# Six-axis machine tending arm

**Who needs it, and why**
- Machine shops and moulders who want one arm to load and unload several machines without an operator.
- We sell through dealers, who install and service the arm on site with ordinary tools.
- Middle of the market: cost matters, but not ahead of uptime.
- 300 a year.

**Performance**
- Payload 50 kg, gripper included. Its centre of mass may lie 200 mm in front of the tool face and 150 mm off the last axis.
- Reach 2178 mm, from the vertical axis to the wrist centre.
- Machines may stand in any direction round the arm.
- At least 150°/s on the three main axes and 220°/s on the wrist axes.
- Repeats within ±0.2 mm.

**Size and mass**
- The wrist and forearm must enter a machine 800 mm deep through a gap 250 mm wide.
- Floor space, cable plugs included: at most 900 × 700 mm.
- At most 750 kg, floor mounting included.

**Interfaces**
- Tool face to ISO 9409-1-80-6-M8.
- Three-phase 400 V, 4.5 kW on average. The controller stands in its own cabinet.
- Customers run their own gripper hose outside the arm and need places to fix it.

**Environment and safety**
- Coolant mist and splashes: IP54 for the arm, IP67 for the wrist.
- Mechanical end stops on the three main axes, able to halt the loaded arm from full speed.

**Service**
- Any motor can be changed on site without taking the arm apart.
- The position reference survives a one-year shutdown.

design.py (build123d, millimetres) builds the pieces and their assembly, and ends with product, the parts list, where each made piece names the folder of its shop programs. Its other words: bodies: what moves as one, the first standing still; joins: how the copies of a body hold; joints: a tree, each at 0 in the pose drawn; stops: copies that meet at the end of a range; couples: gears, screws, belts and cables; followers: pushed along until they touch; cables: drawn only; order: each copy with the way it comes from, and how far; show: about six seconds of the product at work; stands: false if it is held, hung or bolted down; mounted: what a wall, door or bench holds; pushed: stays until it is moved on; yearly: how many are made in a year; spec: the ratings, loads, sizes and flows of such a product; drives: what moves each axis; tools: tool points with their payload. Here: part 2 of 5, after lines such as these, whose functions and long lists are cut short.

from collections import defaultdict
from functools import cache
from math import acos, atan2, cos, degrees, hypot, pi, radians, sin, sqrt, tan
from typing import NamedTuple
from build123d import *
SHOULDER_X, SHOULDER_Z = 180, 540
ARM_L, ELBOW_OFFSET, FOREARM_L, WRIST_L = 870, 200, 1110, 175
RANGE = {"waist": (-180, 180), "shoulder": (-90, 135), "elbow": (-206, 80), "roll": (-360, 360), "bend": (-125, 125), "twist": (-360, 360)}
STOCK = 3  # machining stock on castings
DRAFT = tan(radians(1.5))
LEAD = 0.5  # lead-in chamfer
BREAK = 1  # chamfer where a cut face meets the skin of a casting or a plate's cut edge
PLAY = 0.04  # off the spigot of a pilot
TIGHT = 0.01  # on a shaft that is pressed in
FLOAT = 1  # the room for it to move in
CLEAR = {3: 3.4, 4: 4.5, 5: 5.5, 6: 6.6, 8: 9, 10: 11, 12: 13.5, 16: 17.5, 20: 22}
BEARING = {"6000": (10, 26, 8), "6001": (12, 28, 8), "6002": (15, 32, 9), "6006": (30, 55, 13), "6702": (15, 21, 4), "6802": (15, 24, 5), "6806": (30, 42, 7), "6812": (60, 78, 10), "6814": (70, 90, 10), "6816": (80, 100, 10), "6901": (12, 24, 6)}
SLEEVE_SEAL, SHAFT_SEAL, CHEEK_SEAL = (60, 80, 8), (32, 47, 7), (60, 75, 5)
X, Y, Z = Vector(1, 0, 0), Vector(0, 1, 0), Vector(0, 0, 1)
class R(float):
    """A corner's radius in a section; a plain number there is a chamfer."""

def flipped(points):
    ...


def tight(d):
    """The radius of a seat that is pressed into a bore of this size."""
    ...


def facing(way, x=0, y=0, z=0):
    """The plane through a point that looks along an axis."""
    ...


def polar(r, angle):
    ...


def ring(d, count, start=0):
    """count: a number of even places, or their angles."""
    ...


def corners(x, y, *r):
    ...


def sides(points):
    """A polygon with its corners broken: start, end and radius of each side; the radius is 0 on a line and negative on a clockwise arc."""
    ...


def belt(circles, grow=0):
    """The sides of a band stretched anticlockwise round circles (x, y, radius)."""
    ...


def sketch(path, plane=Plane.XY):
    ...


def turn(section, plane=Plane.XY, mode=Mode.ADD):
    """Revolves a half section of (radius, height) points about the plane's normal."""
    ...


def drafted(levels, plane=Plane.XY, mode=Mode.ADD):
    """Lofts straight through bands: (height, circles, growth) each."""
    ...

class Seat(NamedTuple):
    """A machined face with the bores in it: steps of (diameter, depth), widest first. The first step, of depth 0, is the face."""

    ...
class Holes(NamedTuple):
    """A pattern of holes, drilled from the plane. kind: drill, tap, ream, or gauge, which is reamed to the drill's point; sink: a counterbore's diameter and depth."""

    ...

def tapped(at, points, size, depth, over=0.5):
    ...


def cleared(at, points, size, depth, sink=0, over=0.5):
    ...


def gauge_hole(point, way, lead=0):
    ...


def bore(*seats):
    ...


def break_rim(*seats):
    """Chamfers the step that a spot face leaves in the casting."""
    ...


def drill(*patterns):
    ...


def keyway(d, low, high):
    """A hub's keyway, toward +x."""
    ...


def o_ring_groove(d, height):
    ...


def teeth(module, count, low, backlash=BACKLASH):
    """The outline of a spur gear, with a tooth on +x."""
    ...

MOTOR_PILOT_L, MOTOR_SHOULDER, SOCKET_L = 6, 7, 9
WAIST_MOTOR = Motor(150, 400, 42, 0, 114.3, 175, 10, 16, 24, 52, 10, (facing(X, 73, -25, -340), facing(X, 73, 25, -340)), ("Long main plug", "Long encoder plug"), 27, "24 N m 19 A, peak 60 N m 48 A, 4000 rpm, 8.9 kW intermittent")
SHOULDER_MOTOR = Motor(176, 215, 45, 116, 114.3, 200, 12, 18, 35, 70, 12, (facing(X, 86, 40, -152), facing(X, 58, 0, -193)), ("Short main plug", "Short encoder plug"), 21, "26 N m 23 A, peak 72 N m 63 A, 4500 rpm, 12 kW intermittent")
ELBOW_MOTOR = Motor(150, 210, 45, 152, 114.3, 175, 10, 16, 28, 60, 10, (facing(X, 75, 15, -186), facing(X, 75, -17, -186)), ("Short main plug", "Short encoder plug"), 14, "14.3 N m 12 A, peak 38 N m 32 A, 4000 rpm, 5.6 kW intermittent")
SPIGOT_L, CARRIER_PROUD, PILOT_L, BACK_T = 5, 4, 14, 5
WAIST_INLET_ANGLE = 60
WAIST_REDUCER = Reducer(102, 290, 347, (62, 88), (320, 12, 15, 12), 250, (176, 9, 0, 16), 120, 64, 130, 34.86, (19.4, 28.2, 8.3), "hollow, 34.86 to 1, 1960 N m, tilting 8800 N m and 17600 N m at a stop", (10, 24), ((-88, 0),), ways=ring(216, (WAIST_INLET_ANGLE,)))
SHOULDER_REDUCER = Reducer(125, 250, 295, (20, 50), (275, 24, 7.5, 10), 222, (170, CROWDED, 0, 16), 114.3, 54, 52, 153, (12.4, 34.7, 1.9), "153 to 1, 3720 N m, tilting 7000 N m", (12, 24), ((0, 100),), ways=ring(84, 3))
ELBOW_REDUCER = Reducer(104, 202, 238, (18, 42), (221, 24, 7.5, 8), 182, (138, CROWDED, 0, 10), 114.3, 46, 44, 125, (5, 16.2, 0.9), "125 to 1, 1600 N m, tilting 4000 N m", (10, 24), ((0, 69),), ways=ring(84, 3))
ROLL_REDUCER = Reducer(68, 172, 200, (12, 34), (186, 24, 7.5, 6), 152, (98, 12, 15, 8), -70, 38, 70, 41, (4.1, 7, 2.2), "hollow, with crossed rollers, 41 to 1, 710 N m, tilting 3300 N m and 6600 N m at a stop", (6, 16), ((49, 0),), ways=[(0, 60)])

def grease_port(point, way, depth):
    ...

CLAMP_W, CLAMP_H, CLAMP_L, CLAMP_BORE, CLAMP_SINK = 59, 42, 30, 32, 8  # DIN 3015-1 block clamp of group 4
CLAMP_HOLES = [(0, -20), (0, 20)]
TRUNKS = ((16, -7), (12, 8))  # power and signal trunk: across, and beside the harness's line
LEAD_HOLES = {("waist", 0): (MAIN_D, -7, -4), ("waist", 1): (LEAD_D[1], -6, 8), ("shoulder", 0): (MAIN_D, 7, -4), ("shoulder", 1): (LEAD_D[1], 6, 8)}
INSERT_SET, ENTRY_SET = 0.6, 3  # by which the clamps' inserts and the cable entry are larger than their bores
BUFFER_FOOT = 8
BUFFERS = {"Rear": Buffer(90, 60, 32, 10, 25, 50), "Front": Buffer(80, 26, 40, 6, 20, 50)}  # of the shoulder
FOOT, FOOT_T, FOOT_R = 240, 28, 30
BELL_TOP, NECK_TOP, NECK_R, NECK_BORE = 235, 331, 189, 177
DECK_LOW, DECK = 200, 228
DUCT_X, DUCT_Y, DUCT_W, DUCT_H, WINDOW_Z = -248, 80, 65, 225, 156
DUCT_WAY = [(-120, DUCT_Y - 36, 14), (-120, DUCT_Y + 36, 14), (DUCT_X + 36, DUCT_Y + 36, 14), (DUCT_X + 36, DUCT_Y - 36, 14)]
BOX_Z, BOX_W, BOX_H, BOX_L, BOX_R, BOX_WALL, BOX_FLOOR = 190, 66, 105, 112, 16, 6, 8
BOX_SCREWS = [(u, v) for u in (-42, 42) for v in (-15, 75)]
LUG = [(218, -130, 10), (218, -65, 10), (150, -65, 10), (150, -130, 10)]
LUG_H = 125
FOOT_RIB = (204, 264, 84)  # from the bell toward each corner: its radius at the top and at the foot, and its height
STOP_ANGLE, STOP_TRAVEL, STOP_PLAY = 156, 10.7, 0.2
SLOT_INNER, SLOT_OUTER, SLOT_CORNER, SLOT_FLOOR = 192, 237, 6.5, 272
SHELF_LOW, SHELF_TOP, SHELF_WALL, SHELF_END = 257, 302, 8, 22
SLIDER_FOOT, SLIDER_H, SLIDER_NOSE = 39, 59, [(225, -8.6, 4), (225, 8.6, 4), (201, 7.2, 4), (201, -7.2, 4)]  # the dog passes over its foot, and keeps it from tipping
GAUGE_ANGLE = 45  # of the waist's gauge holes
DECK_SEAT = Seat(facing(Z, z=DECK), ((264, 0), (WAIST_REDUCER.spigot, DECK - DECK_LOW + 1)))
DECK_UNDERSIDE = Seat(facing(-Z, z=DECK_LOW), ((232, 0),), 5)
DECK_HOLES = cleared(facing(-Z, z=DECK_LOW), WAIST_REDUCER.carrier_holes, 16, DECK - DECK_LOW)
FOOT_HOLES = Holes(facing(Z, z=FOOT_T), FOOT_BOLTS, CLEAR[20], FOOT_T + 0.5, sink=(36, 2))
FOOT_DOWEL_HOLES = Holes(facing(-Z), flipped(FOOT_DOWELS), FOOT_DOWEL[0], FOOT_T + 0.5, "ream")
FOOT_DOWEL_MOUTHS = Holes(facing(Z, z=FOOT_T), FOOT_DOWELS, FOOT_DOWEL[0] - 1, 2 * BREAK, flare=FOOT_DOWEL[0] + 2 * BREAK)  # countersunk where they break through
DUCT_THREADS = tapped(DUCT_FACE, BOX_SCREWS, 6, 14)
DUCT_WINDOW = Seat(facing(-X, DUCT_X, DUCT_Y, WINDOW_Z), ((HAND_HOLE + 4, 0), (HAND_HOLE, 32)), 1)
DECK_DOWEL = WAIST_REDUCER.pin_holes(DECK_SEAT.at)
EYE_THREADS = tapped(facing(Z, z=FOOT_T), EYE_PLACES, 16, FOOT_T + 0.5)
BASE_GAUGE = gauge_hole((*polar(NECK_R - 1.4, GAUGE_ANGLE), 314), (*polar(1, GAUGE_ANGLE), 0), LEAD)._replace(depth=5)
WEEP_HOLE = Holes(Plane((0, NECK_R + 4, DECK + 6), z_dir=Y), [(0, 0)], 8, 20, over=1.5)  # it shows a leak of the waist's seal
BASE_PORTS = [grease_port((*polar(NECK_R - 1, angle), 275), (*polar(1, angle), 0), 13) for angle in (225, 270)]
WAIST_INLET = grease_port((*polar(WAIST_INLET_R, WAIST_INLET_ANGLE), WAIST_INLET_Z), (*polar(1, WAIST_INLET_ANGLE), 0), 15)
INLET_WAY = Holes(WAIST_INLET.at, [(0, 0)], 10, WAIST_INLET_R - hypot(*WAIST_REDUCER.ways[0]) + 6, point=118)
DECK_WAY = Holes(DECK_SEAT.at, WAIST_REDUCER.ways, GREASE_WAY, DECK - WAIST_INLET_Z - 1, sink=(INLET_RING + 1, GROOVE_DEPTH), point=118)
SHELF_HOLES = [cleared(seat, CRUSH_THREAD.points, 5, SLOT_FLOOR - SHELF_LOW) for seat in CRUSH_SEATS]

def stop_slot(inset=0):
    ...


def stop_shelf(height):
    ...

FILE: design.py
@cache
def base_skin():
    with BuildPart() as base:
        drafted([(-STOCK, corners(FOOT - FOOT_R, FOOT - FOOT_R, FOOT_R), 0.7), (FOOT_T, corners(FOOT - FOOT_R, FOOT - FOOT_R, FOOT_R), 0)])
        fillet(base.faces().sort_by(Axis.Z)[-1].edges(), 5)
        bell = [(234, FOOT_T - 2), (234, FOOT_T + 0.5), (224, 35, R(24)), (198, 108, R(260)), (NECK_R + 4, BELL_TOP, R(2)), (NECK_R, BELL_TOP + 2), (NECK_R - 1.7, NECK_TOP, R(3))]
        turn([(0, FOOT_T - 2), *bell, (NECK_BORE + 1.7, NECK_TOP), (NECK_BORE, DECK - 4, R(6)), (128, DECK - 4), (124, DECK + STOCK), (0, DECK + STOCK)])
        for angle in (0, 45, 90, 180, 225, 270, 315):  # the stop's shelf takes the place of the eighth
            rib = [(183, -16, 3), (189, -16, 3), (189, 16, 3), (183, 16, 3)]
            drafted([(BELL_TOP - 10, rib, 0), (NECK_TOP - 8, rib, -1.7)], Plane.XY.rotated((0, 0, angle + 22.5)))
        duct = [(-122, DUCT_Y - DUCT_W + 12, 12), (-122, DUCT_Y + DUCT_W - 12, 12), (DUCT_X + 10, DUCT_Y + DUCT_W - 12, 12), (DUCT_X + 10, DUCT_Y - DUCT_W + 12, 12)]
        drafted([(-STOCK, duct, 3), (DUCT_H - 2, duct, -0.4)])
        drafted([(FOOT_T - 2, LUG, 1), (LUG_H - 7, LUG, -1.4), (LUG_H, LUG, -8)])
        top, toe, height = FOOT_RIB
        for angle in range(45, 360, 90):
            drafted([(FOOT_T - 2, [(top, 0, 7), (toe, 0, 7)], 0), (height, [(top - 8, 0, 5), (top - 3, 0, 5)], 0)], Plane.XY.rotated((0, 0, angle)))
        loft([stop_shelf(SHELF_LOW), stop_shelf(SHELF_TOP)], ruled=True)
        loft([sketch(stop_slot(inset), Plane.XY.offset(z)) for z, inset in ((SLOT_FLOOR + STOCK, STOCK + 1), (SHELF_TOP + 1, STOCK))], ruled=True, mode=Mode.SUBTRACT)
    return base.part


@cache
def base_room():
    with BuildPart() as room:
        turn([(0, -STOCK - 1), (214, -STOCK - 1), (212, 30, R(40)), (186, 106, R(250)), (182, DECK_LOW + 6, R(10)), (112, DECK_LOW + 6), (108, DECK_LOW - STOCK), (57, DECK_LOW - STOCK), (56, DECK + 5), (0, DECK + 5)])
        drafted([(-STOCK - 1, DUCT_WAY, 2), (DECK_LOW + 2, DUCT_WAY, -1.5)])
        rib = [(112, 0, 9), (186, 0, 9)]  # under the grease inlet
        drafted([(DECK_LOW + 1.5, rib, 0), (DECK_LOW + 8, rib, 3)], Plane.XY.rotated((0, 0, WAIST_INLET_ANGLE)), Mode.SUBTRACT)
    return room.part


def make_base():
    with BuildPart() as base:
        add(base_skin())
        add(base_room(), mode=Mode.SUBTRACT)
        split(bisect_by=Plane.XY)
        split(bisect_by=facing(X, DUCT_X))
        bore(DECK_SEAT, DECK_UNDERSIDE, DUCT_WINDOW)
        extrude(sketch(stop_slot(), Plane.XY.offset(SLOT_FLOOR)), SHELF_TOP - SLOT_FLOOR, dir=Z, mode=Mode.SUBTRACT)
        drill(DECK_HOLES, DECK_DOWEL, FOOT_HOLES, FOOT_DOWEL_HOLES, FOOT_DOWEL_MOUTHS, EYE_THREADS, DUCT_THREADS, BASE_GAUGE, WEEP_HOLE, WAIST_INLET, INLET_WAY, DECK_WAY, *SHELF_HOLES, *BASE_PORTS)
    return base.part


# The connector box stands on the duct's face, with z out of it and y down.
def box_wall(way, half, along=0):
    """The plane of a drafted outer wall, half way out."""
    return Plane(way * (half - BOX_L / 2 * DRAFT) + Z * (BOX_L / 2) + Y * along, x_dir=way * DRAFT + Z, z_dir=way - Z * DRAFT)


BOX = corners(BOX_W - BOX_R, BOX_H - BOX_R, BOX_R)
BOX_ROOM = sorted([corner for x, y in ((8, 25), (25, 8)) for corner in corners(BOX_W - BOX_WALL - x, BOX_H - BOX_WALL - y, 8)], key=lambda p: atan2(p[1], p[0]))  # its corners are filled for the screws
LID_BOSSES = [(side * (BOX_W - BOX_WALL), y) for side, ys in ((1, (-44, 20)), (-1, (41, -21))) for y in ys]  # along the long sides, clear of the inlets' levers
LID_T, LID_SCREWS = 6, corners(BOX_W - 12, BOX_H - 12) + LID_BOSSES
BOARD_W, BOARD_H, BOARD_T, BOARD_Y, STANDOFF = 84, 56, 1.6, -58, 10
BOARD_HOLES, BATTERY_PLUG, ENCODER_PLUG = corners(BOARD_W / 2 - 4, BOARD_H / 2 - 4), (-26, -18), (0, 18)
INLETS = {"Power": (-33, 10, 112, 130), "Signal": (33, 20, 65, 83)}  # heavy-duty connectors of size 24B and 10B: place, length of the cut-out, pitch of the screws
INLET_CUT_W, INLET_PITCH_W = 35, 32
BATTERY_FACE, LABEL_FACE = box_wall(-Y, BOX_H), box_wall(-X, BOX_W, -40)
BATTERY_COVER, BATTERY_PACK, BATTERY_SCREWS, BATTERY_Y = (86, 78, 45), (54, 46, 17), [(-34, 0), (34, 0)], -9
BATTERY_OUTLINE, BATTERY_WELL = corners(BATTERY_COVER[0] / 2 - 8, BATTERY_COVER[1] / 2 - 8, 8), corners(BATTERY_PACK[0] / 2 - 1.5, BATTERY_PACK[1] / 2 + 9, 2)
GASKET_T, GASKET_SET = 1.5, 1.2  # free and squeezed
BATTERY_GRIP, SCREW_SEAL = 2.5, (3.8, 7.5, GASKET_T)
INLET_Z, INLET_DEPTH = BOX_L + GASKET_SET + LID_T, 20
GASKET_HOLES = cleared(facing(Z, z=GASKET_T), BATTERY_SCREWS, 4, GASKET_T)
PLATE_GASKET_HOLES = cleared(facing(Z, z=GASKET_T), LID_SCREWS, 5, GASKET_T)
ENTRY_D, ENTRY_Y, ENTRY_COLUMNS, ENTRY_ROWS = 63, BOX_Z - WINDOW_Z, (-8, 8), {"waist": 19, "shoulder": -19}
EARTH_Y, BATTERY_SOCKET_Y, BATTERY_SOCKET_D, BATTERY_SOCKET_H, BATTERY_PLUG_H = 84, 24, 14, 9, 22
LABEL = (80, 52, 1)
BOX_HOLES = cleared(facing(Z, z=BOX_FLOOR), BOX_SCREWS, 6, BOX_FLOOR)
BOX_WINDOW = Seat(facing(-Z, 0, ENTRY_Y), ((ENTRY_D + 4, 0), (ENTRY_D, BOX_FLOOR + 1)), 1)
BOX_THREADS = tapped(facing(Z, z=BOX_L), LID_SCREWS, 5, 15)
BOARD_THREADS = tapped(facing(Z, 0, BOARD_Y, BOX_FLOOR), BOARD_HOLES, 3, BOX_FLOOR + 0.5)
BATTERY_THREADS = tapped(BATTERY_FACE, BATTERY_SCREWS, 4, BOX_WALL + 1)
BATTERY_SOCKET_THREAD = tapped(BATTERY_FACE, [(0, BATTERY_SOCKET_Y)], BATTERY_SOCKET_D, BOX_WALL + 1)
EARTH_THREAD = tapped(facing(Z, 0, EARTH_Y, BOX_FLOOR), [(0, 0)], 5, BOX_FLOOR + 0.5)
INLET_THREADS = tapped(facing(Z, z=LID_T), [(x + u, y + v) for x, y, _, pitch in INLETS.values() for u, v in corners(INLET_PITCH_W / 2, pitch / 2)], 4, LID_T + 0.5)
LID_HOLES = cleared(facing(Z, z=LID_T), LID_SCREWS, 5, LID_T)


@cache
def box_skin():
    with BuildPart() as box:
        drafted([(-2, BOX, -(BOX_L + 2) * DRAFT), (BOX_L + 2, BOX, 2 * DRAFT)])
    return box.part


@cache
def box_room():
    with BuildPart() as room:
        drafted([(BOX_FLOOR, BOX_ROOM, -(BOX_L - BOX_FLOOR) * DRAFT), (BOX_L + 3, BOX_ROOM, 3 * DRAFT)])
        fillet(room.faces().sort_by(Axis.Z)[0].edges(), 3)
        for x, y in LID_BOSSES:
            turn([(0, 0), (BOX_WALL + BOX_L * DRAFT, 0), (BOX_WALL - 4 * DRAFT, BOX_L + 4), (0, BOX_L + 4)], facing(Z, x, y), Mode.SUBTRACT)
    return room.part


def make_connector_box():
    with BuildPart() as box:
        add(box_skin())
        add(box_room(), mode=Mode.SUBTRACT)
        split(bisect_by=Plane.XY)
        split(bisect_by=facing(-Z, z=BOX_L))
        bore(BOX_WINDOW)
        drill(BOX_HOLES, BOX_THREADS, BOARD_THREADS, EARTH_THREAD, BATTERY_THREADS, BATTERY_SOCKET_THREAD)
    return box.part


def make_cable_entry():
    # It seals the box's window and grips each cable; its slits are left off
    r = ENTRY_D / 2
    with BuildPart() as entry:
        turn([(0, -4), (r - 0.5, -4), (r + 2.5, 0), (r + ENTRY_SET / 2, 0), (r + ENTRY_SET / 2, BOX_FLOOR), (r + 4.5, BOX_FLOOR), (r + 4.5, BOX_FLOOR + 3, R(2)), (0, BOX_FLOOR + 3)])
        for u, v, d in [(2 * side, 0, d) for d, side in TRUNKS] + [(ENTRY_COLUMNS[k], ENTRY_ROWS[axis], d) for (axis, k), (d, _, _) in LEAD_HOLES.items()]:
            with Locations((u, v)):
                Cylinder(d / 2, 4 * BOX_FLOOR, mode=Mode.SUBTRACT)
    return entry.part


def make_battery_socket():
    with BuildPart() as socket:
        turn([(0, -BOX_WALL - 3), (BATTERY_SOCKET_D / 2, -BOX_WALL - 3, LEAD), (BATTERY_SOCKET_D / 2, 0), (8.5, 0), (8.5, 3), (4, 3), (4, BATTERY_SOCKET_H, LEAD), (0, BATTERY_SOCKET_H)])
    return socket.part


def make_battery_plug():
    with BuildPart() as plug:
        turn([(4, 3), (6, 3, LEAD), (6, 14), (4, BATTERY_PLUG_H), (0, BATTERY_PLUG_H), (0, BATTERY_SOCKET_H + 0.5), (4, BATTERY_SOCKET_H + 0.5)])
    return plug.part


def make_gasket(outline, window, holes):
    with BuildPart() as gasket:
        extrude(sketch(belt(*outline)), GASKET_T, dir=Z)
        extrude(sketch(window), GASKET_T, dir=Z, mode=Mode.SUBTRACT)
        drill(holes)
    return gasket.part


def box_mouth():
    """The inner edge of the box's rim, which runs round the bosses."""
    path = []
    for start, end, r in belt(BOX_ROOM):
        for x, y in [boss for boss in LID_BOSSES if not r and abs(boss[0] - start[0]) + abs(boss[0] - end[0]) < 0.01]:
            reach = BOX_WALL if x > 0 else -BOX_WALL
            path += [(start, (x, y - reach), 0), ((x, y - reach), (x - reach, y), -BOX_WALL), ((x - reach, y), (x, y + reach), -BOX_WALL)]
            start = (x, y + reach)
        path.append((start, end, r))
    return path


def make_plate_gasket():
    return make_gasket((BOX, 0), box_mouth(), PLATE_GASKET_HOLES)


def inlet_cut(x, y, length, _):
    return [(x + u, y + v, r) for u, v, r in corners(INLET_CUT_W / 2 - 2, length / 2 - 2, 2)]


def make_connector_plate():
    with BuildPart() as plate:
        extrude(sketch(belt(BOX)), LID_T, dir=Z)
        for inlet in INLETS.values():
            extrude(sketch(belt(inlet_cut(*inlet))), LID_T, dir=Z, mode=Mode.SUBTRACT)
        drill(LID_HOLES, INLET_THREADS)
    return plate.part


def make_inlet(kind):
    # Its two locking levers are drawn shut, as part of it
    _, _, cut, pitch = INLETS[kind]
    with BuildPart() as inlet:
        extrude(sketch(belt(corners(18, pitch / 2 + 2.5, 3.5))), 4, dir=Z)
        extrude(sketch(belt(corners(17, pitch / 2 - 9.5, 4))), 28, dir=Z)
        extrude(sketch(belt(corners(15, cut / 2 - 4, 2))), INLET_DEPTH, dir=-Z)
        for way in (1, -1):
            pivot, grip = way * (pitch / 2 - 22), way * (pitch / 2 + 12)
            turn([(0, -28), (3, -28), (3, 28), (0, 28)], facing(X, 0, pivot, 16))
            turn([(0, -25), (4, -25), (4, 25), (0, 25)], facing(X, 0, grip, 34))
            for x in (-26, 24):
                extrude(sketch(belt([(pivot, 16, 7), (grip, 34, 5), (pivot, 40, 6)][::way]), facing(X, x)), 2, dir=X)
        drill(cleared(facing(Z, z=4), corners(INLET_PITCH_W / 2, pitch / 2), 4, 4))
    return inlet.part


def make_hood(kind):
    # The plug of a floor cable
    half = INLETS[kind][3] / 2 - 9.5
    with BuildPart() as hood:
        drafted([(28, corners(17, half, 4.5), 0), (70, corners(17, half, 4.5), 0), (100, corners(14, half - 14, 6), 0)])
        with BuildSketch(Plane.XY.offset(100)):
            RegularPolygon(18, 6)
        extrude(amount=9)
        turn([(0, 109), (15, 109), (15, 124, R(6)), (0, 124)])
    return hood.part


LABEL_OUTLINE = corners(LABEL[0] / 2 - 3, LABEL[1] / 2 - 3, 3)


def make_rating_plate():
    with BuildPart() as plate:
        extrude(sketch(belt(LABEL_OUTLINE)), LABEL[2], dir=Z)
    return plate.part


def make_battery_cover():
    height, wall, lean = BATTERY_COVER[2], 2.5, BATTERY_COVER[2] * DRAFT
    with BuildPart() as cover:
        drafted([(0, BATTERY_OUTLINE, 0), (height - 4, BATTERY_OUTLINE, -lean), (height, BATTERY_OUTLINE, -lean - 4)])
        with BuildPart(mode=Mode.SUBTRACT) as room:
            drafted([(0, BATTERY_OUTLINE, -wall), (height - 5, BATTERY_OUTLINE, -wall - lean), (height - wall, BATTERY_OUTLINE, -lean - 5)])
            for x, y in BATTERY_SCREWS:
                turn([(0, 0), (6.8, 0), (7.8, height), (0, height)], facing(Z, x, y), Mode.SUBTRACT)
            for x in (-14, 14):
                extrude(sketch(sides([(x - 0.6, 0), (x + 0.6, 0), (x + 1.1, height), (x - 1.1, height)]), Plane.XZ), BATTERY_COVER[1], both=True, mode=Mode.SUBTRACT)
            fillet(room.edges().filter_by_position(Axis.Z, 1, height), wall / 2)  # where walls, ribs and bosses meet
            cradle = [(x, y + BATTERY_Y, r) for x, y, r in corners(BATTERY_PACK[0] / 2 - 1, BATTERY_PACK[1] / 2 - 1, 1.3)]
            drafted([(0, cradle, 0.3), (BATTERY_PACK[2] + 0.3 - GASKET_SET, cradle, 0)])
        for x, y in BATTERY_SCREWS:
            turn([(0, 0), (CLEAR[4] / 2, 0), (CLEAR[4] / 2, BATTERY_GRIP), (4, BATTERY_GRIP), (5, height), (0, height)], facing(Z, x, y), Mode.SUBTRACT)
    return cover.part


def make_battery_gasket():
    return make_gasket((BATTERY_OUTLINE, 0), belt(BATTERY_WELL), GASKET_HOLES)


def make_battery_pack():
    with BuildPart() as pack:
        with BuildSketch(Plane.YZ.offset(-BATTERY_PACK[0] / 2)):
            with Locations((0, BATTERY_PACK[2] / 2)):
                RectangleRounded(BATTERY_PACK[1], BATTERY_PACK[2], 7)
        extrude(amount=BATTERY_PACK[0])
    return pack.part


def make_backup_board():
    with BuildPart() as board:
        with BuildSketch():
            Rectangle(BOARD_W, BOARD_H)
            with Locations(*BOARD_HOLES):
                Circle(1.6, mode=Mode.SUBTRACT)
        extrude(amount=BOARD_T)
    return board.part


STANDOFF_THREAD = tapped(facing(Z, z=STANDOFF), [(0, 0)], 3, 6.5)


def make_standoff():
    with BuildPart() as standoff:
        with BuildSketch():
            RegularPolygon(2.75, 6, major_radius=False)
        extrude(amount=STANDOFF)
        Cylinder(1.5, 6, align=(Align.CENTER, Align.CENTER, Align.MAX))
        drill(STANDOFF_THREAD)
    return standoff.part


# ---------------------------------------------------------------- waist and turret
DISC_R, DISC_LOW, DISC_TOP, DOME_TOP, PEDESTAL_TOP, SLEEVE_TOP = 212, 334, 360, 388, 400, 394
WAIST_SEAT_Z = DECK + WAIST_REDUCER.flange_z[1]
WAIST_MODULE, WAIST_TEETH, WAIST_GEAR_Z, WAIST_GEAR_T = 2.5, (20, 68), 347, 20
WAIST_BEARING_Z, WAIST_SEAL_Z, WAIST_ROOM_R = 371, 385, 93
WAIST_RING, WAIST_RECESS, SLEEVE_RING = ring(114, 6), 80, ring(92, 4, 45)  # the centre gear's screws pass outside its bearing
WAIST_MOTOR_ANGLE, WAIST_MOTOR_TURN = 207, 14
WAIST_MOTOR_AT = polar(WAIST_MODULE * sum(WAIST_TEETH) / 2, WAIST_MOTOR_ANGLE)
CUP_R, CUP_WALL, CUP_RIM_Y, CUP_FLOOR_Y, CUP_BACK_Y = 172, 14, -55, 98, 136
CUP = [(CUP_RIM_Y, CUP_R, 50), (0, CUP_R + 1.5, 48), (30, CUP_R - 2, 78), (CUP_BACK_Y + STOCK, 160, 82)]  # y, radius, x of the rear foot
CUP_ROOM = [(CUP_RIM_Y - 1, CUP_R - CUP_WALL, 84), (0, 157, 94), (30, 153, 100), (CUP_FLOOR_Y - STOCK, 147, 106)]  # the wall grows from the rim to the floor, which feeds it
SLEEVE_BORE, SLEEVE_FLANGE, SLEEVE_FLANGE_T, SLEEVE_GROOVE = 52, 108, 6, 6
TURRET_PARTING, NOTCH, NOTCH_R = 343, (-116, -58), 193  # the rim's skirt is cut back between these angles
DOG_ANGLE, DOG, DOG_LOW = STOP_ANGLE - 180, [(x, y, 3) for x, y in ((226, -18.5), (226, 18.5), (200, 16), (200, -16))], SLOT_FLOOR + SLIDER_FOOT + 3
# The arm lands flat on a buffer just past either end of the shoulder's range. Each bears the loaded arm's weight and the drive's peak; faster overruns are left to the brake
REAR_CONTACT, FRONT_CONTACT, FRONT_FACE = RANGE["shoulder"][0] - 1, RANGE["shoulder"][1] + 0.5, -112  # the last: where the front buffer's face lies, round the shoulder's axis
REAR_SEAT = facing(Z, -4, 191, 380)
FRONT_SEAT = Plane(Pos(SHOULDER_X, 228, SHOULDER_Z) * Rot(0, -FRONT_FACE, 0) * Pos(185, 0, -BUFFERS["Front"].height))
BUFFER_SEATS = {"Rear": REAR_SEAT, "Front": FRONT_SEAT}
STOP_BLOCK = [(54, 130, 6), (54, 235, 6), (-30, 235, 6), (-30, 130, 6)]  # under the rear buffer
STOP_HORN = [(-14, 0, R(1)), (32, 0, R(3)), (21, -28, R(4)), (-4, -38, R(3)), (-12, -10, R(4))]  # behind the front buffer, from its seat
TURRET_CLAMP = Plane((-146, 96, 370), x_dir=(*polar(1, 158), 0), z_dir=Z)
LEAD_CLAMP = Plane((22, -116, 402), x_dir=(*polar(1, -82), 0), z_dir=Z)
BRACKET_PAD, BRACKET_SCREWS, TURRET_EARTH = facing(Z, -72, 174, 372), [(-17, 0), (17, 0)], (0, -32)
TURRET_PLUG, MARK_TOP = (-30, -130, 384), SHOULDER_Z + CUP_R + 9  # the outlet of the waist's grease

PEDESTAL = Plane((*WAIST_MOTOR_AT, PEDESTAL_TOP), x_dir=(*polar(1, WAIST_MOTOR_TURN), 0), z_dir=Z)
WAIST_SEAT = Seat(facing(-Z, z=WAIST_SEAT_Z), ((356, 0), (WAIST_REDUCER.body, PILOT_L + 2)), 5, 1)
WAIST_BEARING_SEAT = Seat(facing(-Z, z=WAIST_BEARING_Z), ((112, 0), (BEARING["6816"][1], BEARING["6816"][2] + FLOAT), (SLEEVE_SEAL[1], WAIST_SEAL_Z + SLEEVE_SEAL[2] - WAIST_BEARING_Z), (72, 32)), 4)  # H7, so that the 6816's outer ring floats
PEDESTAL_PAD = corners(62, 62, 20)
PEDESTAL_BORE = Seat(PEDESTAL, ((120, 0), (WAIST_MOTOR.pilot, MOTOR_PILOT_L + 0.5), (62, 62)), 0.2, 1)
CUP_FLOOR = Seat(facing(-Y, SHOULDER_X, CUP_FLOOR_Y, SHOULDER_Z), ((250, 0), (SHOULDER_MOTOR.pilot, CUP_BACK_Y - CUP_FLOOR_Y + 4)), 5, 1)
CUP_BACK = Seat(facing(Y, SHOULDER_X, CUP_BACK_Y, SHOULDER_Z), ((SHOULDER_REDUCER.body + 10, 0), (SHOULDER_MOTOR.pilot, 2)), 5, 1)
WAIST_THREADS = tapped(WAIST_SEAT.at, WAIST_REDUCER.case_holes, 12, 22)
PEDESTAL_THREADS = tapped(PEDESTAL, WAIST_MOTOR.holes, 10, 17)
TURRET_FITTINGS = [*(tapped(seat, CLAMP_HOLES, 6, 13) for seat in (TURRET_CLAMP, LEAD_CLAMP)), tapped(BRACKET_PAD, BRACKET_SCREWS, 8, 14), tapped(BRACKET_PAD, [TURRET_EARTH], 5, 9),
                   *(tapped(BUFFER_SEATS[end], b.holes.points, b.screw, b.screw_l - BUFFER_FOOT + 3) for end, b in BUFFERS.items())]  # the rear buffer's threads also take a lifting eye
TURRET_EYE = tapped(facing(Z, SHOULDER_X, 4, MARK_TOP), [(0, 0)], 12, 29)  # for a lifting eye, through the cup's wall
SHOULDER_GAUGE = Vector(cos(radians(10)), 0, sin(radians(10)))
TURRET_GAUGES = [gauge_hole((*polar(DISC_R, GAUGE_ANGLE), 345), (*polar(1, GAUGE_ANGLE), 0)), gauge_hole(Vector(SHOULDER_X, 120, SHOULDER_Z) + SHOULDER_GAUGE * 162, SHOULDER_GAUGE)]  # for waist and shoulder
CUP_THREADS = tapped(CUP_FLOOR.at, SHOULDER_MOTOR.holes, 12, 20)
CUP_HOLES = cleared(CUP_FLOOR.at, SHOULDER_REDUCER.carrier_holes, 16, CUP_BACK_Y - CUP_FLOOR_Y, 17)
CUP_DOWELS = SHOULDER_REDUCER.pin_holes(CUP_BACK.at)
TURRET_PORTS = [grease_port(TURRET_PLUG, Z, 45), grease_port((SHOULDER_X + 161.5, 123, SHOULDER_Z), X, 12)]  # the last is the shoulder's outlet
OUTLET_WAY = Holes(TURRET_PORTS[-1].at, [(0, 0)], 12, 108)


def cup_outline(r, foot, low, foot_r):
    """As seen along y, where the sketch's second axis points down."""
    return [(SHOULDER_X, -SHOULDER_Z, r), (135, -low, foot_r), (foot, -low, foot_r)]


@cache
def turret_skin():
    with BuildPart() as turret:
        foot = [(0, WAIST_SEAT_Z - STOCK), (NECK_BORE - 4, WAIST_SEAT_Z - STOCK), (NECK_BORE - 3.5, DISC_LOW), (DISC_R - 0.3, DISC_LOW, R(2)), (DISC_R, TURRET_PARTING)]
        top = [(DISC_R - 0.5, DISC_TOP - 3, R(5)), (184, DISC_TOP), (180, DISC_TOP + 6, R(3)), (150, DISC_TOP + 8, R(6)), (140, DOME_TOP - 8, R(8)), (62, DOME_TOP - 2), (50, SLEEVE_TOP + 3), (0, SLEEVE_TOP + 3)]
        turn([*foot, *top])
        drafted([(y, cup_outline(r, foot, 372, 25 + (r - CUP_R) / 4), 0) for y, r, foot in CUP], facing(Y))
        half = WAIST_MOTOR.frame / 2 + 4
        drafted([(z, corners(half - 20, half - 20, 20), grow) for z, grow in ((-48, 2), (-2 * BREAK, 0), (STOCK, -STOCK - 2 * BREAK))], PEDESTAL)
        mark = [(SHOULDER_X - 18, 7 - MARK_TOP, 7), (SHOULDER_X + 18, 7 - MARK_TOP, 7)]
        drafted([(-10, mark, 0), (20, mark, 0)], facing(Y))
        for angle, r, y in ((112, 7, -44), (134, 5, -44), (-35, 5, -44)):  # small bosses behind the cup's rim
            u, v = polar(CUP_R, angle)
            turn([(0, -4), (r + 0.5, -4), (r, 5, R(2)), (0, 5)], Plane((SHOULDER_X + u, y, SHOULDER_Z + v), z_dir=(u, 0, v)))
        pads = [(seat, [(*point, 16) for point in CLAMP_HOLES]) for seat in (TURRET_CLAMP, LEAD_CLAMP)] + [(BRACKET_PAD, [*((*point, 13) for point in BRACKET_SCREWS[::-1]), (*TURRET_EARTH, 9)])]
        for seat, pad in pads:
            drafted([(DISC_TOP - 8 - seat.origin.Z, pad, 1.2), (0, pad, 0)], seat)
        turn([(0, -20), (14, -20), (13, 0, R(1.5)), (0, 0)], facing(Z, *TURRET_PLUG))
        drafted([(DISC_LOW, STOP_BLOCK, 0.7), (TURRET_PARTING, STOP_BLOCK, 1), (REAR_SEAT.origin.Z, STOP_BLOCK, 0)])
        extrude(FRONT_SEAT.location * sketch(sides(STOP_HORN), Plane.XZ), BUFFERS["Front"].length / 2 + 2, both=True)
        drafted([(DOG_LOW, DOG, 0), (TURRET_PARTING, DOG, 0.7), (DISC_TOP - 4, DOG, 0.3)], Plane.XY.rotated((0, 0, DOG_ANGLE)))
        ends = [(polar(NOTCH_R - grow, NOTCH[0] - grow), polar(NOTCH_R - grow, NOTCH[1] + grow), polar(1.5 * DISC_R, NOTCH[1] + grow), polar(1.5 * DISC_R, NOTCH[0] - grow), NOTCH_R - grow) for grow in (1, 0)]
        loft([sketch([(a, b, r), (b, c, 0), (c, d, 0), (d, a, 0)], Plane.XY.offset(z)) for (a, b, c, d, r), z in zip(ends, (DISC_LOW - 1, TURRET_PARTING - 1))], ruled=True, mode=Mode.SUBTRACT)
    return turret.part


@cache
def gear_room():
    with BuildPart() as room:
        turn([(0, WAIST_SEAT_Z - 4), (142.5, WAIST_SEAT_Z - 4), (141, 340, R(5)), (WAIST_ROOM_R + 1, 342, R(4)), (WAIST_ROOM_R, WAIST_BEARING_Z, R(3)), (58, WAIST_BEARING_Z), (55, WAIST_BEARING_Z - 2), (34, WAIST_BEARING_Z - 2), (33, PEDESTAL_TOP + 8), (0, PEDESTAL_TOP + 8)])
    return room.part


@cache
def cup_room():
    with BuildPart() as room:
        drafted([(y, [(SHOULDER_X, -SHOULDER_Z, r), (foot, -420, 22 + (r - 150) / 4)], 0) for y, r, foot in CUP_ROOM], facing(Y))
        turn([(0, CUP_FLOOR_Y - 5), (54, CUP_FLOOR_Y - 5), (53, CUP_BACK_Y + 5), (0, CUP_BACK_Y + 5)], facing(Y, SHOULDER_X, 0, SHOULDER_Z))
    return room.part


def make_turret():
    with BuildPart() as turret:
        add(turret_skin())
        add([gear_room(), cup_room()], mode=Mode.SUBTRACT)
        bore(WAIST_SEAT, WAIST_BEARING_SEAT, CUP_FLOOR, CUP_BACK)
        break_rim(CUP_FLOOR, CUP_BACK)
        extrude(sketch(belt(PEDESTAL_PAD), PEDESTAL), 10, dir=Z, mode=Mode.SUBTRACT)
        bore(PEDESTAL_BORE)
        drill(WAIST_THREADS, PEDESTAL_THREADS, CUP_THREADS, CUP_HOLES, CUP_DOWELS, TURRET_EYE, OUTLET_WAY, *TURRET_FITTINGS, *TURRET_GAUGES, *TURRET_PORTS)
    return turret.part


# The sleeve's flange lies under z = 0.
SLEEVE_L = SLEEVE_TOP + 1 - DECK + SPIGOT_L
SLEEVE = [(SLEEVE_BORE / 2, -SLEEVE_FLANGE_T, R(3)), (SLEEVE_FLANGE / 2, -SLEEVE_FLANGE_T, LEAD), (SLEEVE_FLANGE / 2, 0, LEAD), (WAIST_REDUCER.bore / 2 - PLAY, 0), (WAIST_REDUCER.bore / 2 - PLAY, 10, LEAD), (SLEEVE_SEAL[0] / 2, 10), (SLEEVE_SEAL[0] / 2, SLEEVE_L, 1), (SLEEVE_BORE / 2, SLEEVE_L, 1)]
SLEEVE_HOLES = cleared(facing(-Z, z=-SLEEVE_FLANGE_T), SLEEVE_RING, 5, SLEEVE_FLANGE_T)


def make_cable_sleeve():
    with BuildPart() as sleeve:
        turn(SLEEVE)
        o_ring_groove(WAIST_REDUCER.bore, SLEEVE_GROOVE)
        drill(SLEEVE_HOLES)
    return sleeve.part


# A slippery liner with a bell mouth keeps the cables off the sleeve; z = 0 is the sleeve's top
LINER_BORE, LINER_L = 46, 60
LINER = [(LINER_BORE / 2, -LINER_L, R(1.5)), (SLEEVE_BORE / 2 + 0.04, -LINER_L, 1), (SLEEVE_BORE / 2 + 0.04, 0), (29.5, 0), (29.5, 2.5, R(1.5)), (LINER_BORE / 2, 2.5, R(4.5))]


def make_sleeve_liner():
    return make_turned(LINER)


# The moving lengths of the harness bend in one plane behind the lower arm, between clamps on turret, arm and elbow
HARNESS_Y, BRACKET_T, BRACKET_W, BRACKET_HEEL, BRACKET_TOP, BRACKET_CORNER = 307, 5, 60, -15, 92, 12
BRACKET_FACE = HARNESS_Y + CLAMP_H / 2 - BRACKET_PAD.origin.Y
BRACKET_CLAMP = Plane((0, BRACKET_FACE, 54), x_dir=(cos(radians(24)), 0, sin(radians(24))), z_dir=-Y)
BRACKET_HOLES = cleared(facing(Z, z=BRACKET_T), BRACKET_SCREWS, 8, BRACKET_T)
BRACKET_THREADS = tapped(BRACKET_CLAMP, CLAMP_HOLES, 6, BRACKET_T + 0.5)


def make_harness_bracket():
    t, back = BRACKET_T, BRACKET_FACE + BRACKET_T
    with BuildPart() as bracket:
        section = [(BRACKET_HEEL, 0), (back, 0, R(2 * t)), (back, BRACKET_TOP), (BRACKET_FACE, BRACKET_TOP), (BRACKET_FACE, t, R(t)), (BRACKET_HEEL, t)]
        extrude(sketch(sides(section), facing(X)), BRACKET_W / 2, both=True)
        fillet(bracket.edges().filter_by(Axis.Y).group_by(Axis.Z)[-1], BRACKET_CORNER)
        drill(BRACKET_HOLES, BRACKET_THREADS)
    return bracket.part


# The spur gears are hobbed and case-hardened. Their bores and seats are then ground true to the teeth, and a gear shop hones their flanks, for which this shop has no machine
class Gear(NamedTuple):
    """A spur gear: teeth from low to high, on a blank whose half section runs from the bore round to the bore."""

    module: float
    count: int
    low: float
    high: float
    below: tuple  # the section from the bore to the teeth
    above: tuple  # and from the teeth back to the bore
    keyed: int = 0
    holes: tuple = ()

    def section(self, r=None):
        r = r or self.module * (self.count / 2 + 1)
        return [*self.below, (r, self.low), (r, self.high), *self.above]


def make_gear(g):
    heights = [p[1] for p in g.section()]
    with BuildPart() as gear:
        turn(g.section(g.module * (g.count / 2 - 1.3)))
        with BuildPart():
            extrude(teeth(g.module, g.count, g.low), g.high - g.low, dir=Z)
            Cylinder(g.module * (g.count / 2 - 1.4), 400, mode=Mode.SUBTRACT)
        if g.keyed:
            keyway(g.keyed, min(heights), max(heights))
        drill(*g.holes)
    return gear.part


def pinion(module, count, m, hub, low, high, end):
    """It sits on a motor's shaft against the shoulder; heights count from the motor's flange."""
    r = m.shaft / 2
    above = ((hub / 2, high), (hub / 2, end, LEAD), (r, end, LEAD)) if end > high else ((r, high, LEAD),)
    return Gear(module, count, low, high, ((r, MOTOR_SHOULDER, LEAD), (hub / 2, MOTOR_SHOULDER, LEAD), (hub / 2, low)), above, m.shaft)

WAIST_PINION_END = PEDESTAL_TOP - WAIST_GEAR_Z + 1
WAIST_PINION = pinion(WAIST_MODULE, WAIST_TEETH[0], WAIST_MOTOR, 40, WAIST_PINION_END - WAIST_GEAR_T - 2, WAIST_PINION_END, WAIST_PINION_END)
CENTRE_HUB = WAIST_BEARING_Z - WAIST_GEAR_Z
CENTRE_GEAR = Gear(WAIST_MODULE, WAIST_TEETH[1], 0, WAIST_GEAR_T, ((33, -4.5, LEAD), (WAIST_RECESS / 2 - PLAY, -4.5, LEAD), (WAIST_RECESS / 2 - PLAY, 0)),
                   ((43, WAIST_GEAR_T), (43, CENTRE_HUB), (tight(BEARING["6816"][0]), CENTRE_HUB), (tight(BEARING["6816"][0]), CENTRE_HUB + 10, LEAD), (33, CENTRE_HUB + 10, LEAD)),
                   holes=(cleared(facing(Z, z=WAIST_GEAR_T), WAIST_RING, 8, WAIST_GEAR_T, 9),))


def make_centre_gear():
    return make_gear(CENTRE_GEAR)


def make_waist_pinion():
    return make_gear(WAIST_PINION)


# ---------------------------------------------------------------- lower arm: z along it from the shoulder axis, y as in the product
ARM_PARTING, ARM_BACK, ARM_WALL, ARM_CLEAR_R = 205, 240, 10, 182
ARM_ROWS = [  # z, rear edge, front edge, y of the broad face
    (60, -148, 148, 35), (140, -124, 122, 35), (220, -113, 104, 42), (300, -110, 93, 58), (380, -112, 86, 84), (460, -117, 85, 116),
    (540, -124, 90, 141), (620, -134, 100, 149), (700, -141, 112, 150), (780, -142, 124, 150), (860, -137, 132, 150)]
SHOULDER_HUB_R, SHOULDER_HUB_BACK, ELBOW_HUB_R, ELBOW_HUB_FACE, ELBOW_HUB_BACK = 165, 276, 140, 145, 248
ELBOW_MOTOR_Y, ELBOW_FACE_Y = 92, 128
SHOULDER_SEAT_Y, ELBOW_SEAT_Y = CUP_BACK_Y + SHOULDER_REDUCER.flange_z[1], ELBOW_FACE_Y + ELBOW_REDUCER.flange_z[1]
ARM_MID = -12
ARM_WINDOWS = [(270, 28, 30), (455, 38, 25), (660, 28, 30)]  # z, radius, half the straight
ARM_LUGS, LUG_TOP = [(-72, 545), (-18, 535)], 122
COVER_T, COVER_SCREWS, COVER = 6, [(x, y) for x in (-48, 48) for y in range(-240, 241, 120)], corners(46, 253, 10)  # it closes all three windows
COVER_FACE = facing(Y, ARM_MID, ARM_BACK, 463)
COVER_CLAMPS = [facing(Z, 0, y, COVER_T).rotated((0, 0, -90)) for y in (52, -38)]
ARM_EARTH = facing(Y, -82, ARM_BACK, 600)
STOP_LUG, STOP_LUG_ANGLE = [(132, 3, 3), (193, 3, 3), (193, 14, 3), (154, 50, 3), (132, 40, 3)], FRONT_FACE + FRONT_CONTACT  # the lug on the hub meets the front buffer
STOP_PAD = [(REAR_SEAT.origin.X - SHOULDER_X + x, SHOULDER_Z - REAR_SEAT.origin.Z - BUFFERS["Rear"].height - z, 3) for x, z in ((-30, 32), (30, 32), (30, 3), (-30, 3))]  # it meets the rear buffer
EYE_PAD_R, LUG_HALF = ELBOW_HUB_R + 15, 18
GATE_PAD = [(x, SHOULDER_HUB_R + z, 3) for x, z in ((-12, -5), (12, -5), (12, 0.2), (-12, 0.2))]  # under the hub, where the runner is cut off
HOSE_PAD = Plane((98, 168, 500), x_dir=Z, z_dir=(1, -DRAFT, 0))

SHOULDER_SEAT = Seat(facing(-Y, y=SHOULDER_SEAT_Y), ((SHOULDER_REDUCER.flange + 5, 0), (SHOULDER_REDUCER.body, PILOT_L + 2)), 5, 1)
ELBOW_SEAT = Seat(facing(-Y, 0, ELBOW_SEAT_Y, ARM_L), ((ELBOW_REDUCER.flange + 3, 0), (ELBOW_REDUCER.body, PILOT_L + 2)), 28, 1)
SHOULDER_THREADS = tapped(SHOULDER_SEAT.at, SHOULDER_REDUCER.case_holes, 10, 18)
ELBOW_THREADS = tapped(ELBOW_SEAT.at, ELBOW_REDUCER.case_holes, 8, 18)
COVER_THREADS = tapped(COVER_FACE, COVER_SCREWS, 6, ARM_WALL + 1)
HOSE_THREADS = tapped(HOSE_PAD, CLAMP_HOLES, 6, 13)
# The hubs' plugs are the grease inlets of shoulder and elbow; the third closes a hole to look into the arm.
ARM_PORTS = [grease_port((0, SHOULDER_HUB_BACK, -100), Y, 13), grease_port((0, ELBOW_HUB_BACK, ARM_L + 60), Y, 12), grease_port((-80, 149, 622), (0, -1, 0.04), 12)]
ARM_EARTH_THREAD = tapped(ARM_EARTH, [(0, 0)], 5, ARM_WALL + 1)
SPOOL_THREAD = tapped(facing(Y, y=SHOULDER_HUB_BACK), [(0, 0)], 12, 12)
ARM_EYE = tapped(facing(Z, 0, ARM_PARTING, ARM_L + EYE_PAD_R), [(0, 0)], 12, 18)  # for a lifting eye
ARM_GAUGES = [gauge_hole(SHOULDER_GAUGE * (SHOULDER_HUB_R + 1) + Y * 219, SHOULDER_GAUGE)._replace(depth=5), gauge_hole((-ELBOW_HUB_R + 1, 170, ARM_L), -X)]  # for shoulder and elbow
COVER_HOLES = cleared(facing(Z, z=COVER_T), COVER_SCREWS, 6, COVER_T)
COVER_CLAMP_THREADS = [tapped(seat, CLAMP_HOLES, 6, COVER_T + 0.5) for seat in COVER_CLAMPS]


def arm_section(row, wall=0):
    z, rear, front, face = row
    near, far = 14, ARM_BACK - ARM_PARTING
    lean = 0.1 * (ARM_PARTING - face - near)
    return sketch(belt([(rear + near + lean, face + near, near), (front - near - lean, face + near, near), (front - far, ARM_PARTING, far), (rear + far, ARM_PARTING, far)], -wall), Plane.XY.offset(z))


def arm_window(z, r, half):
    return [(ARM_MID, -z - half, r), (ARM_MID, -z + half, r)]


def striker(end, outline, angle):
    """As long as the buffer that it meets."""
    middle, half = BUFFER_SEATS[end].origin.Y, BUFFERS[end].length / 2
    drafted([(y, outline, -abs(y - ARM_PARTING) * DRAFT) for y in (middle - half, ARM_PARTING, middle + half)], facing(Y).rotated((0, -angle, 0)))


@cache
def arm_skin():
    with BuildPart() as arm:
        loft([arm_section(row) for row in ARM_ROWS])
        striker("Rear", STOP_PAD, REAR_CONTACT)
        turn([(0, 20), (ARM_CLEAR_R + 4, 20), (ARM_CLEAR_R, SHOULDER_SEAT_Y - 2, R(8)), (0, SHOULDER_SEAT_Y - 2)], facing(Y), Mode.SUBTRACT)
        band = [(SHOULDER_HUB_R, 196), (SHOULDER_HUB_R + 2.7, 197), (SHOULDER_HUB_R + 3, ARM_PARTING + 1), (SHOULDER_HUB_R + 2.8, 211), (SHOULDER_HUB_R, 212)]
        turn([(0, SHOULDER_SEAT_Y - STOCK), (SHOULDER_HUB_R - 0.4, SHOULDER_SEAT_Y - STOCK, R(3)), *band, (SHOULDER_HUB_R - 0.6, 226, R(25)), (133, SHOULDER_HUB_BACK, R(20)), (0, SHOULDER_HUB_BACK)], facing(Y))
        turn([(0, ELBOW_HUB_FACE), (ELBOW_HUB_R - 1.6, ELBOW_HUB_FACE, R(4)), (ELBOW_HUB_R, ARM_PARTING + 1), (ELBOW_HUB_R - 1.2, ELBOW_HUB_BACK, R(24)), (0, ELBOW_HUB_BACK)], facing(Y, z=ARM_L))
        for x, z in ARM_LUGS:
            lug = [(x, -z - 9, 8), (x, -z + 9, 8)]
            drafted([(LUG_TOP, lug, -1), (148, lug, 1)], facing(Y))
        pad = [(86, -512, 6), (92, -512, 6), (92, -488, 6), (86, -488, 6)]
        drafted([(132, pad, -36 * DRAFT), (ARM_PARTING - 1, pad, 36 * DRAFT)], facing(Y))
        eye = [(x, -ARM_L - z, 6) for x, z in ((-11, EYE_PAD_R - 6), (11, EYE_PAD_R - 6), (11, 132), (-11, 132))]
        for outline in (eye, GATE_PAD):
            drafted([(ARM_PARTING + k * LUG_HALF, outline, -abs(k) * LUG_HALF * DRAFT) for k in (-1, 0, 1)], facing(Y))
        striker("Front", flipped(STOP_LUG)[::-1], STOP_LUG_ANGLE)
    return arm.part


@cache
def arm_room():
    with BuildPart() as room:
        loft([arm_section(row, ARM_WALL) for row in ARM_ROWS[1:-1]])
        for z, r in ((0, ARM_CLEAR_R + 14), (ARM_L, ELBOW_HUB_R + 2)):
            turn([(0, 0), (r, 0), (r, 300), (0, 300)], facing(Y, z=z), Mode.SUBTRACT)
        for window in ARM_WINDOWS:
            drafted([(ARM_BACK - ARM_WALL - 4, arm_window(*window), 0), (ARM_BACK + 1, arm_window(*window), 0)], facing(Y))
    return room.part


@cache
def hub_rooms():
    """Round the shoulder reducer, and round the elbow reducer."""
    with BuildPart() as shoulder:
        r = SHOULDER_REDUCER.body / 2 - STOCK
        turn([(0, SHOULDER_SEAT_Y - 5), (r, SHOULDER_SEAT_Y - 5), (r, 214, R(3)), (154, 216, R(4)), (125, SHOULDER_HUB_BACK - 11, R(8)), (0, SHOULDER_HUB_BACK - 11)], facing(Y))
    with BuildPart() as elbow:
        r, flange = ELBOW_REDUCER.body / 2 - STOCK, ELBOW_REDUCER.flange / 2 - 1
        turn([(0, ELBOW_HUB_FACE - 1), (flange, ELBOW_HUB_FACE - 1), (flange, ELBOW_SEAT_Y - STOCK), (r, ELBOW_SEAT_Y - STOCK), (r, 197, R(3)), (128, 198, R(8)), (127, ELBOW_HUB_BACK - 10, R(15)), (0, ELBOW_HUB_BACK - 10)], facing(Y, z=ARM_L))
    return shoulder.part, elbow.part


def make_lower_arm():
    with BuildPart() as arm:
        add(arm_skin())
        add([arm_room(), *hub_rooms()], mode=Mode.SUBTRACT)
        bore(SHOULDER_SEAT, ELBOW_SEAT)
        drill(SHOULDER_THREADS, ELBOW_THREADS, COVER_THREADS, HOSE_THREADS, SPOOL_THREAD, ARM_EARTH_THREAD, ARM_EYE, *ARM_GAUGES, *ARM_PORTS)
    return arm.part


def make_arm_cover():
    with BuildPart() as cover:
        extrude(sketch(belt(COVER)), COVER_T, dir=Z)
        chamfer(cover.faces().sort_by(Axis.Z)[-1].edges(), BREAK)
        drill(COVER_HOLES, *COVER_CLAMP_THREADS)
    return cover.part


# The harness lies over a spool on the shoulder's axis, so that it cannot sag onto the base
SPOOL_D, SPOOL_RIM, SPOOL_L, SPOOL_RIM_T, SPOOL_GRIP = 80, 116, 58, 6, 16
SPOOL_SLEEVE, SPOOL_WASHER = (13, 20, SPOOL_GRIP), (13, 24, 2.5)  # the steel sleeve takes the screw's preload off the plastic
SPOOL = [(SPOOL_SLEEVE[1] / 2 + 0.1, 0, LEAD), (SPOOL_D / 2, 0, 1), (SPOOL_D / 2, SPOOL_L - SPOOL_RIM_T, R(4)), (SPOOL_RIM / 2, SPOOL_L - SPOOL_RIM_T, R(2)), (SPOOL_RIM / 2, SPOOL_L, R(2)), (15, SPOOL_L, 1), (15, SPOOL_GRIP), (SPOOL_SLEEVE[1] / 2 + 0.1, SPOOL_GRIP, LEAD)]


def make_harness_spool():
    return make_turned(SPOOL)


# ---------------------------------------------------------------- elbow: x along the forearm from the elbow axis
MOTORS_X, GEARCASE_X, GEAR_ROOM_X, NOSE_X, NOSE_R = 70, 102, 172, 222, 100
ROLL_FACE_X = NOSE_X + ROLL_REDUCER.flange_z[1]
ELBOW_MODULE, ELBOW_GEAR_T = 2, 14
ELBOW_TEETH = {"twist": (30, 36), "bend": (25, 41), "roll": (20, 46)}  # stepped, so that each pinion passes the gears behind its own
GEAR_X = {"twist": 103, "bend": 123, "roll": 141}
MOTOR_R = ELBOW_MODULE * sum(ELBOW_TEETH["roll"]) / 2
MOTOR_AT = {"twist": polar(MOTOR_R, 90), "bend": polar(MOTOR_R, 215), "roll": polar(MOTOR_R, 325)}
CHIN_X, CHIN_TOP = 113, 103
PLUG_RELIEF, PLUG_RELIEF_X = [(-46, -40, 8), (-46, 36, 8), (-120, 36, 8), (-120, -40, 8)], 128  # in the chin, so that the elbow motor's plugs lift off their sockets
GEARCASE_R = 24
GEARCASE = [  # x, and the corners on the far side from the chin up
    (GEARCASE_X - STOCK, [(76, 8), (92, 128), (92, 210), (36, 302)]), (160, [(68, 40), (86, 134), (86, 206), (30, 298)]), (202, [(42, 134), (70, 168), (70, 208), (26, 276)])]
GEAR_ROOM = [(82, 138), (82, 206), (26, 292)]
CHEEK = [(0, -50, 42), (124, -60, 27), (132, -24, 24), (62, 44, 42), (0, 50, 42), (-54, 48, 38), (-54, -48, 38)]  # the plate between motor and reducer, second axis down
BUTTRESS = [(GEARCASE_X + STOCK, 76, 125, -6, 190), (150, 74, 124, 14, 176), (186, 76, 123, 38, 134)]  # between cheek and gearcase: x, then from and to in y and in z
GUSSET, GUSSET_Z = [(0, 96), (CHIN_X + 4, 22), (CHIN_X + 4, 110), (0, 110)], (80, 96)  # above the motor
HAUNCH = [(82, 96), (82, 66), (CHIN_X + 4, 40), (CHIN_X + 4, 96)]  # before the motor, from the gusset down to the chin
CHIN_ROOF = GUSSET_Z[0]  # the chin's pocket ends under the gusset, whose whole root stands on the gearcase's floor
STOP_SEAT_Y, STOP_STEP_X, STOP_PLATE_T, STOP_SCREWS = 121, 104, 20, [(140, 52), (170, 58), (170, 114), (124, 126)]  # their threads also take lifting eyes
POST_AT, POST_D, POST_HEAD, POST_SLEEVE = (254, 103), 40, 62, (40, 63, 100)  # the arm meets its sleeve past both ends of the elbow's range
(REAR_X, (_, _, KNEE, CROWN)), (FRONT_X, (_, _, FRONT_KNEE, _)) = GEARCASE[:2]
SLOPE = Vector(0, CROWN[0] - KNEE[0], CROWN[1] - KNEE[1]).normalized()
FACET = Plane(Vector(REAR_X, *KNEE) + SLOPE.cross(X) * GEARCASE_R, x_dir=SLOPE, z_dir=SLOPE.cross(Vector(FRONT_X, *FRONT_KNEE) - Vector(REAR_X, *KNEE)))  # the gearcase's far shoulder
ELBOW_CLAMP = Plane(FACET.location * Pos(44, 34) * Rot(0, 0, -60))
MOTOR_SPOT = corners(58, 58, 20)
PLATE_SCREWS = [(0, -86), (101, 22), (66, 79), (-66, 79), (-101, 22)]
PLATE_PINS, PLATE_PIN = [(106, -40), (-106, -40)], (8, 20)
ROLL_BEARING_X, ROLL_RING, ROLL_RECESS = 176, ring(58, 6), 48
SHEET_T = SHEET_R = 3
STRAP_X, STRAP_W, STRAP_END, STRAP_LOW, STRAP_SCREW_X = 80, 34, 40, -150, 92
TRAY_X, TRAY_NEAR, TRAY_BACK, TRAY_H, TRAY_TAB, TRAY_CORNER = (-100, 112), 32, 56, 46, -26, 20
BREAKOUT = ((-34, 66), 30, (-26, 44))  # along x, thick, and high from the tray's foot
BREAKOUT_SCREWS = [(-15, 26), (55, 26)]


def both_sides(points, r, drop=0):
    return [(y, z - drop, r) for y, z in points] + [(-y, z - drop, r) for y, z in points[::-1]]


MOTOR_PLATE = both_sides(GEARCASE[0][1][1:], GEARCASE_R, ELBOW_OFFSET)
MOTOR_PLATE_T, MOTOR_PLATE_TOP, MOTOR_PLATE_SIDE = GEARCASE_X - MOTORS_X, MOTOR_PLATE[2][1] + GEARCASE_R, MOTOR_PLATE[0][0] + GEARCASE_R
GEARCASE_FACE = facing(-X, GEARCASE_X, 0, ELBOW_OFFSET)
GEARCASE_THREADS = tapped(GEARCASE_FACE, flipped(PLATE_SCREWS), 8, 14)
GEARCASE_PINS = Holes(GEARCASE_FACE, flipped(PLATE_PINS), PLATE_PIN[0], 11, "ream")
NOSE_DEPTH = ROLL_REDUCER.length - ROLL_REDUCER.flange_z[1] + 2
NOSE_CORE = ROLL_REDUCER.body / 2 - 2.5
NOSE_SEAT = Seat(facing(X, NOSE_X, 0, ELBOW_OFFSET), ((2 * NOSE_R + 6, 0), (ROLL_REDUCER.body, NOSE_DEPTH), (BEARING["6814"][1] - TIGHT, NOSE_X - ROLL_BEARING_X), (84, NOSE_X - GEAR_ROOM_X + 1)), 5, 1)
NOSE_THREADS = tapped(NOSE_SEAT.at, ROLL_REDUCER.case_holes, 6, 15)
NOSE_WAYS = Holes(NOSE_SEAT.at.offset(-NOSE_DEPTH), ring(120, 2, 90), 12, NOSE_X - NOSE_DEPTH - GEAR_ROOM_X + 0.5)  # past the bearing, for the roll reducer's grease
CHEEK_BORE = Seat(facing(Y, y=ELBOW_FACE_Y), ((120, 0), (ELBOW_MOTOR.pilot, ELBOW_FACE_Y - ELBOW_MOTOR_Y + 4)), 1, 1)
CHEEK_FACE = facing(-Y, y=ELBOW_MOTOR_Y)
CHEEK_LEAD = Seat(CHEEK_FACE, ((120, 0), (ELBOW_MOTOR.pilot, 2)), 1, 1)
CHEEK_THREADS = tapped(CHEEK_FACE, ELBOW_MOTOR.holes, 10, 22)
CHEEK_HOLES = cleared(CHEEK_FACE, ELBOW_REDUCER.carrier_holes, 10, ELBOW_FACE_Y - ELBOW_MOTOR_Y, 11)
CHEEK_DOWELS = ELBOW_REDUCER.pin_holes(CHEEK_BORE.at)
STOP_SEAT = facing(Y, y=STOP_SEAT_Y)
STOP_STEP = [(STOP_STEP_X, -200), (200, -200), (200, 70), (STOP_STEP_X, 70)]
STOP_THREADS = tapped(STOP_SEAT, flipped(STOP_SCREWS), 12, 21)
ELBOW_CLAMP_THREADS = tapped(ELBOW_CLAMP, CLAMP_HOLES, 6, 13)
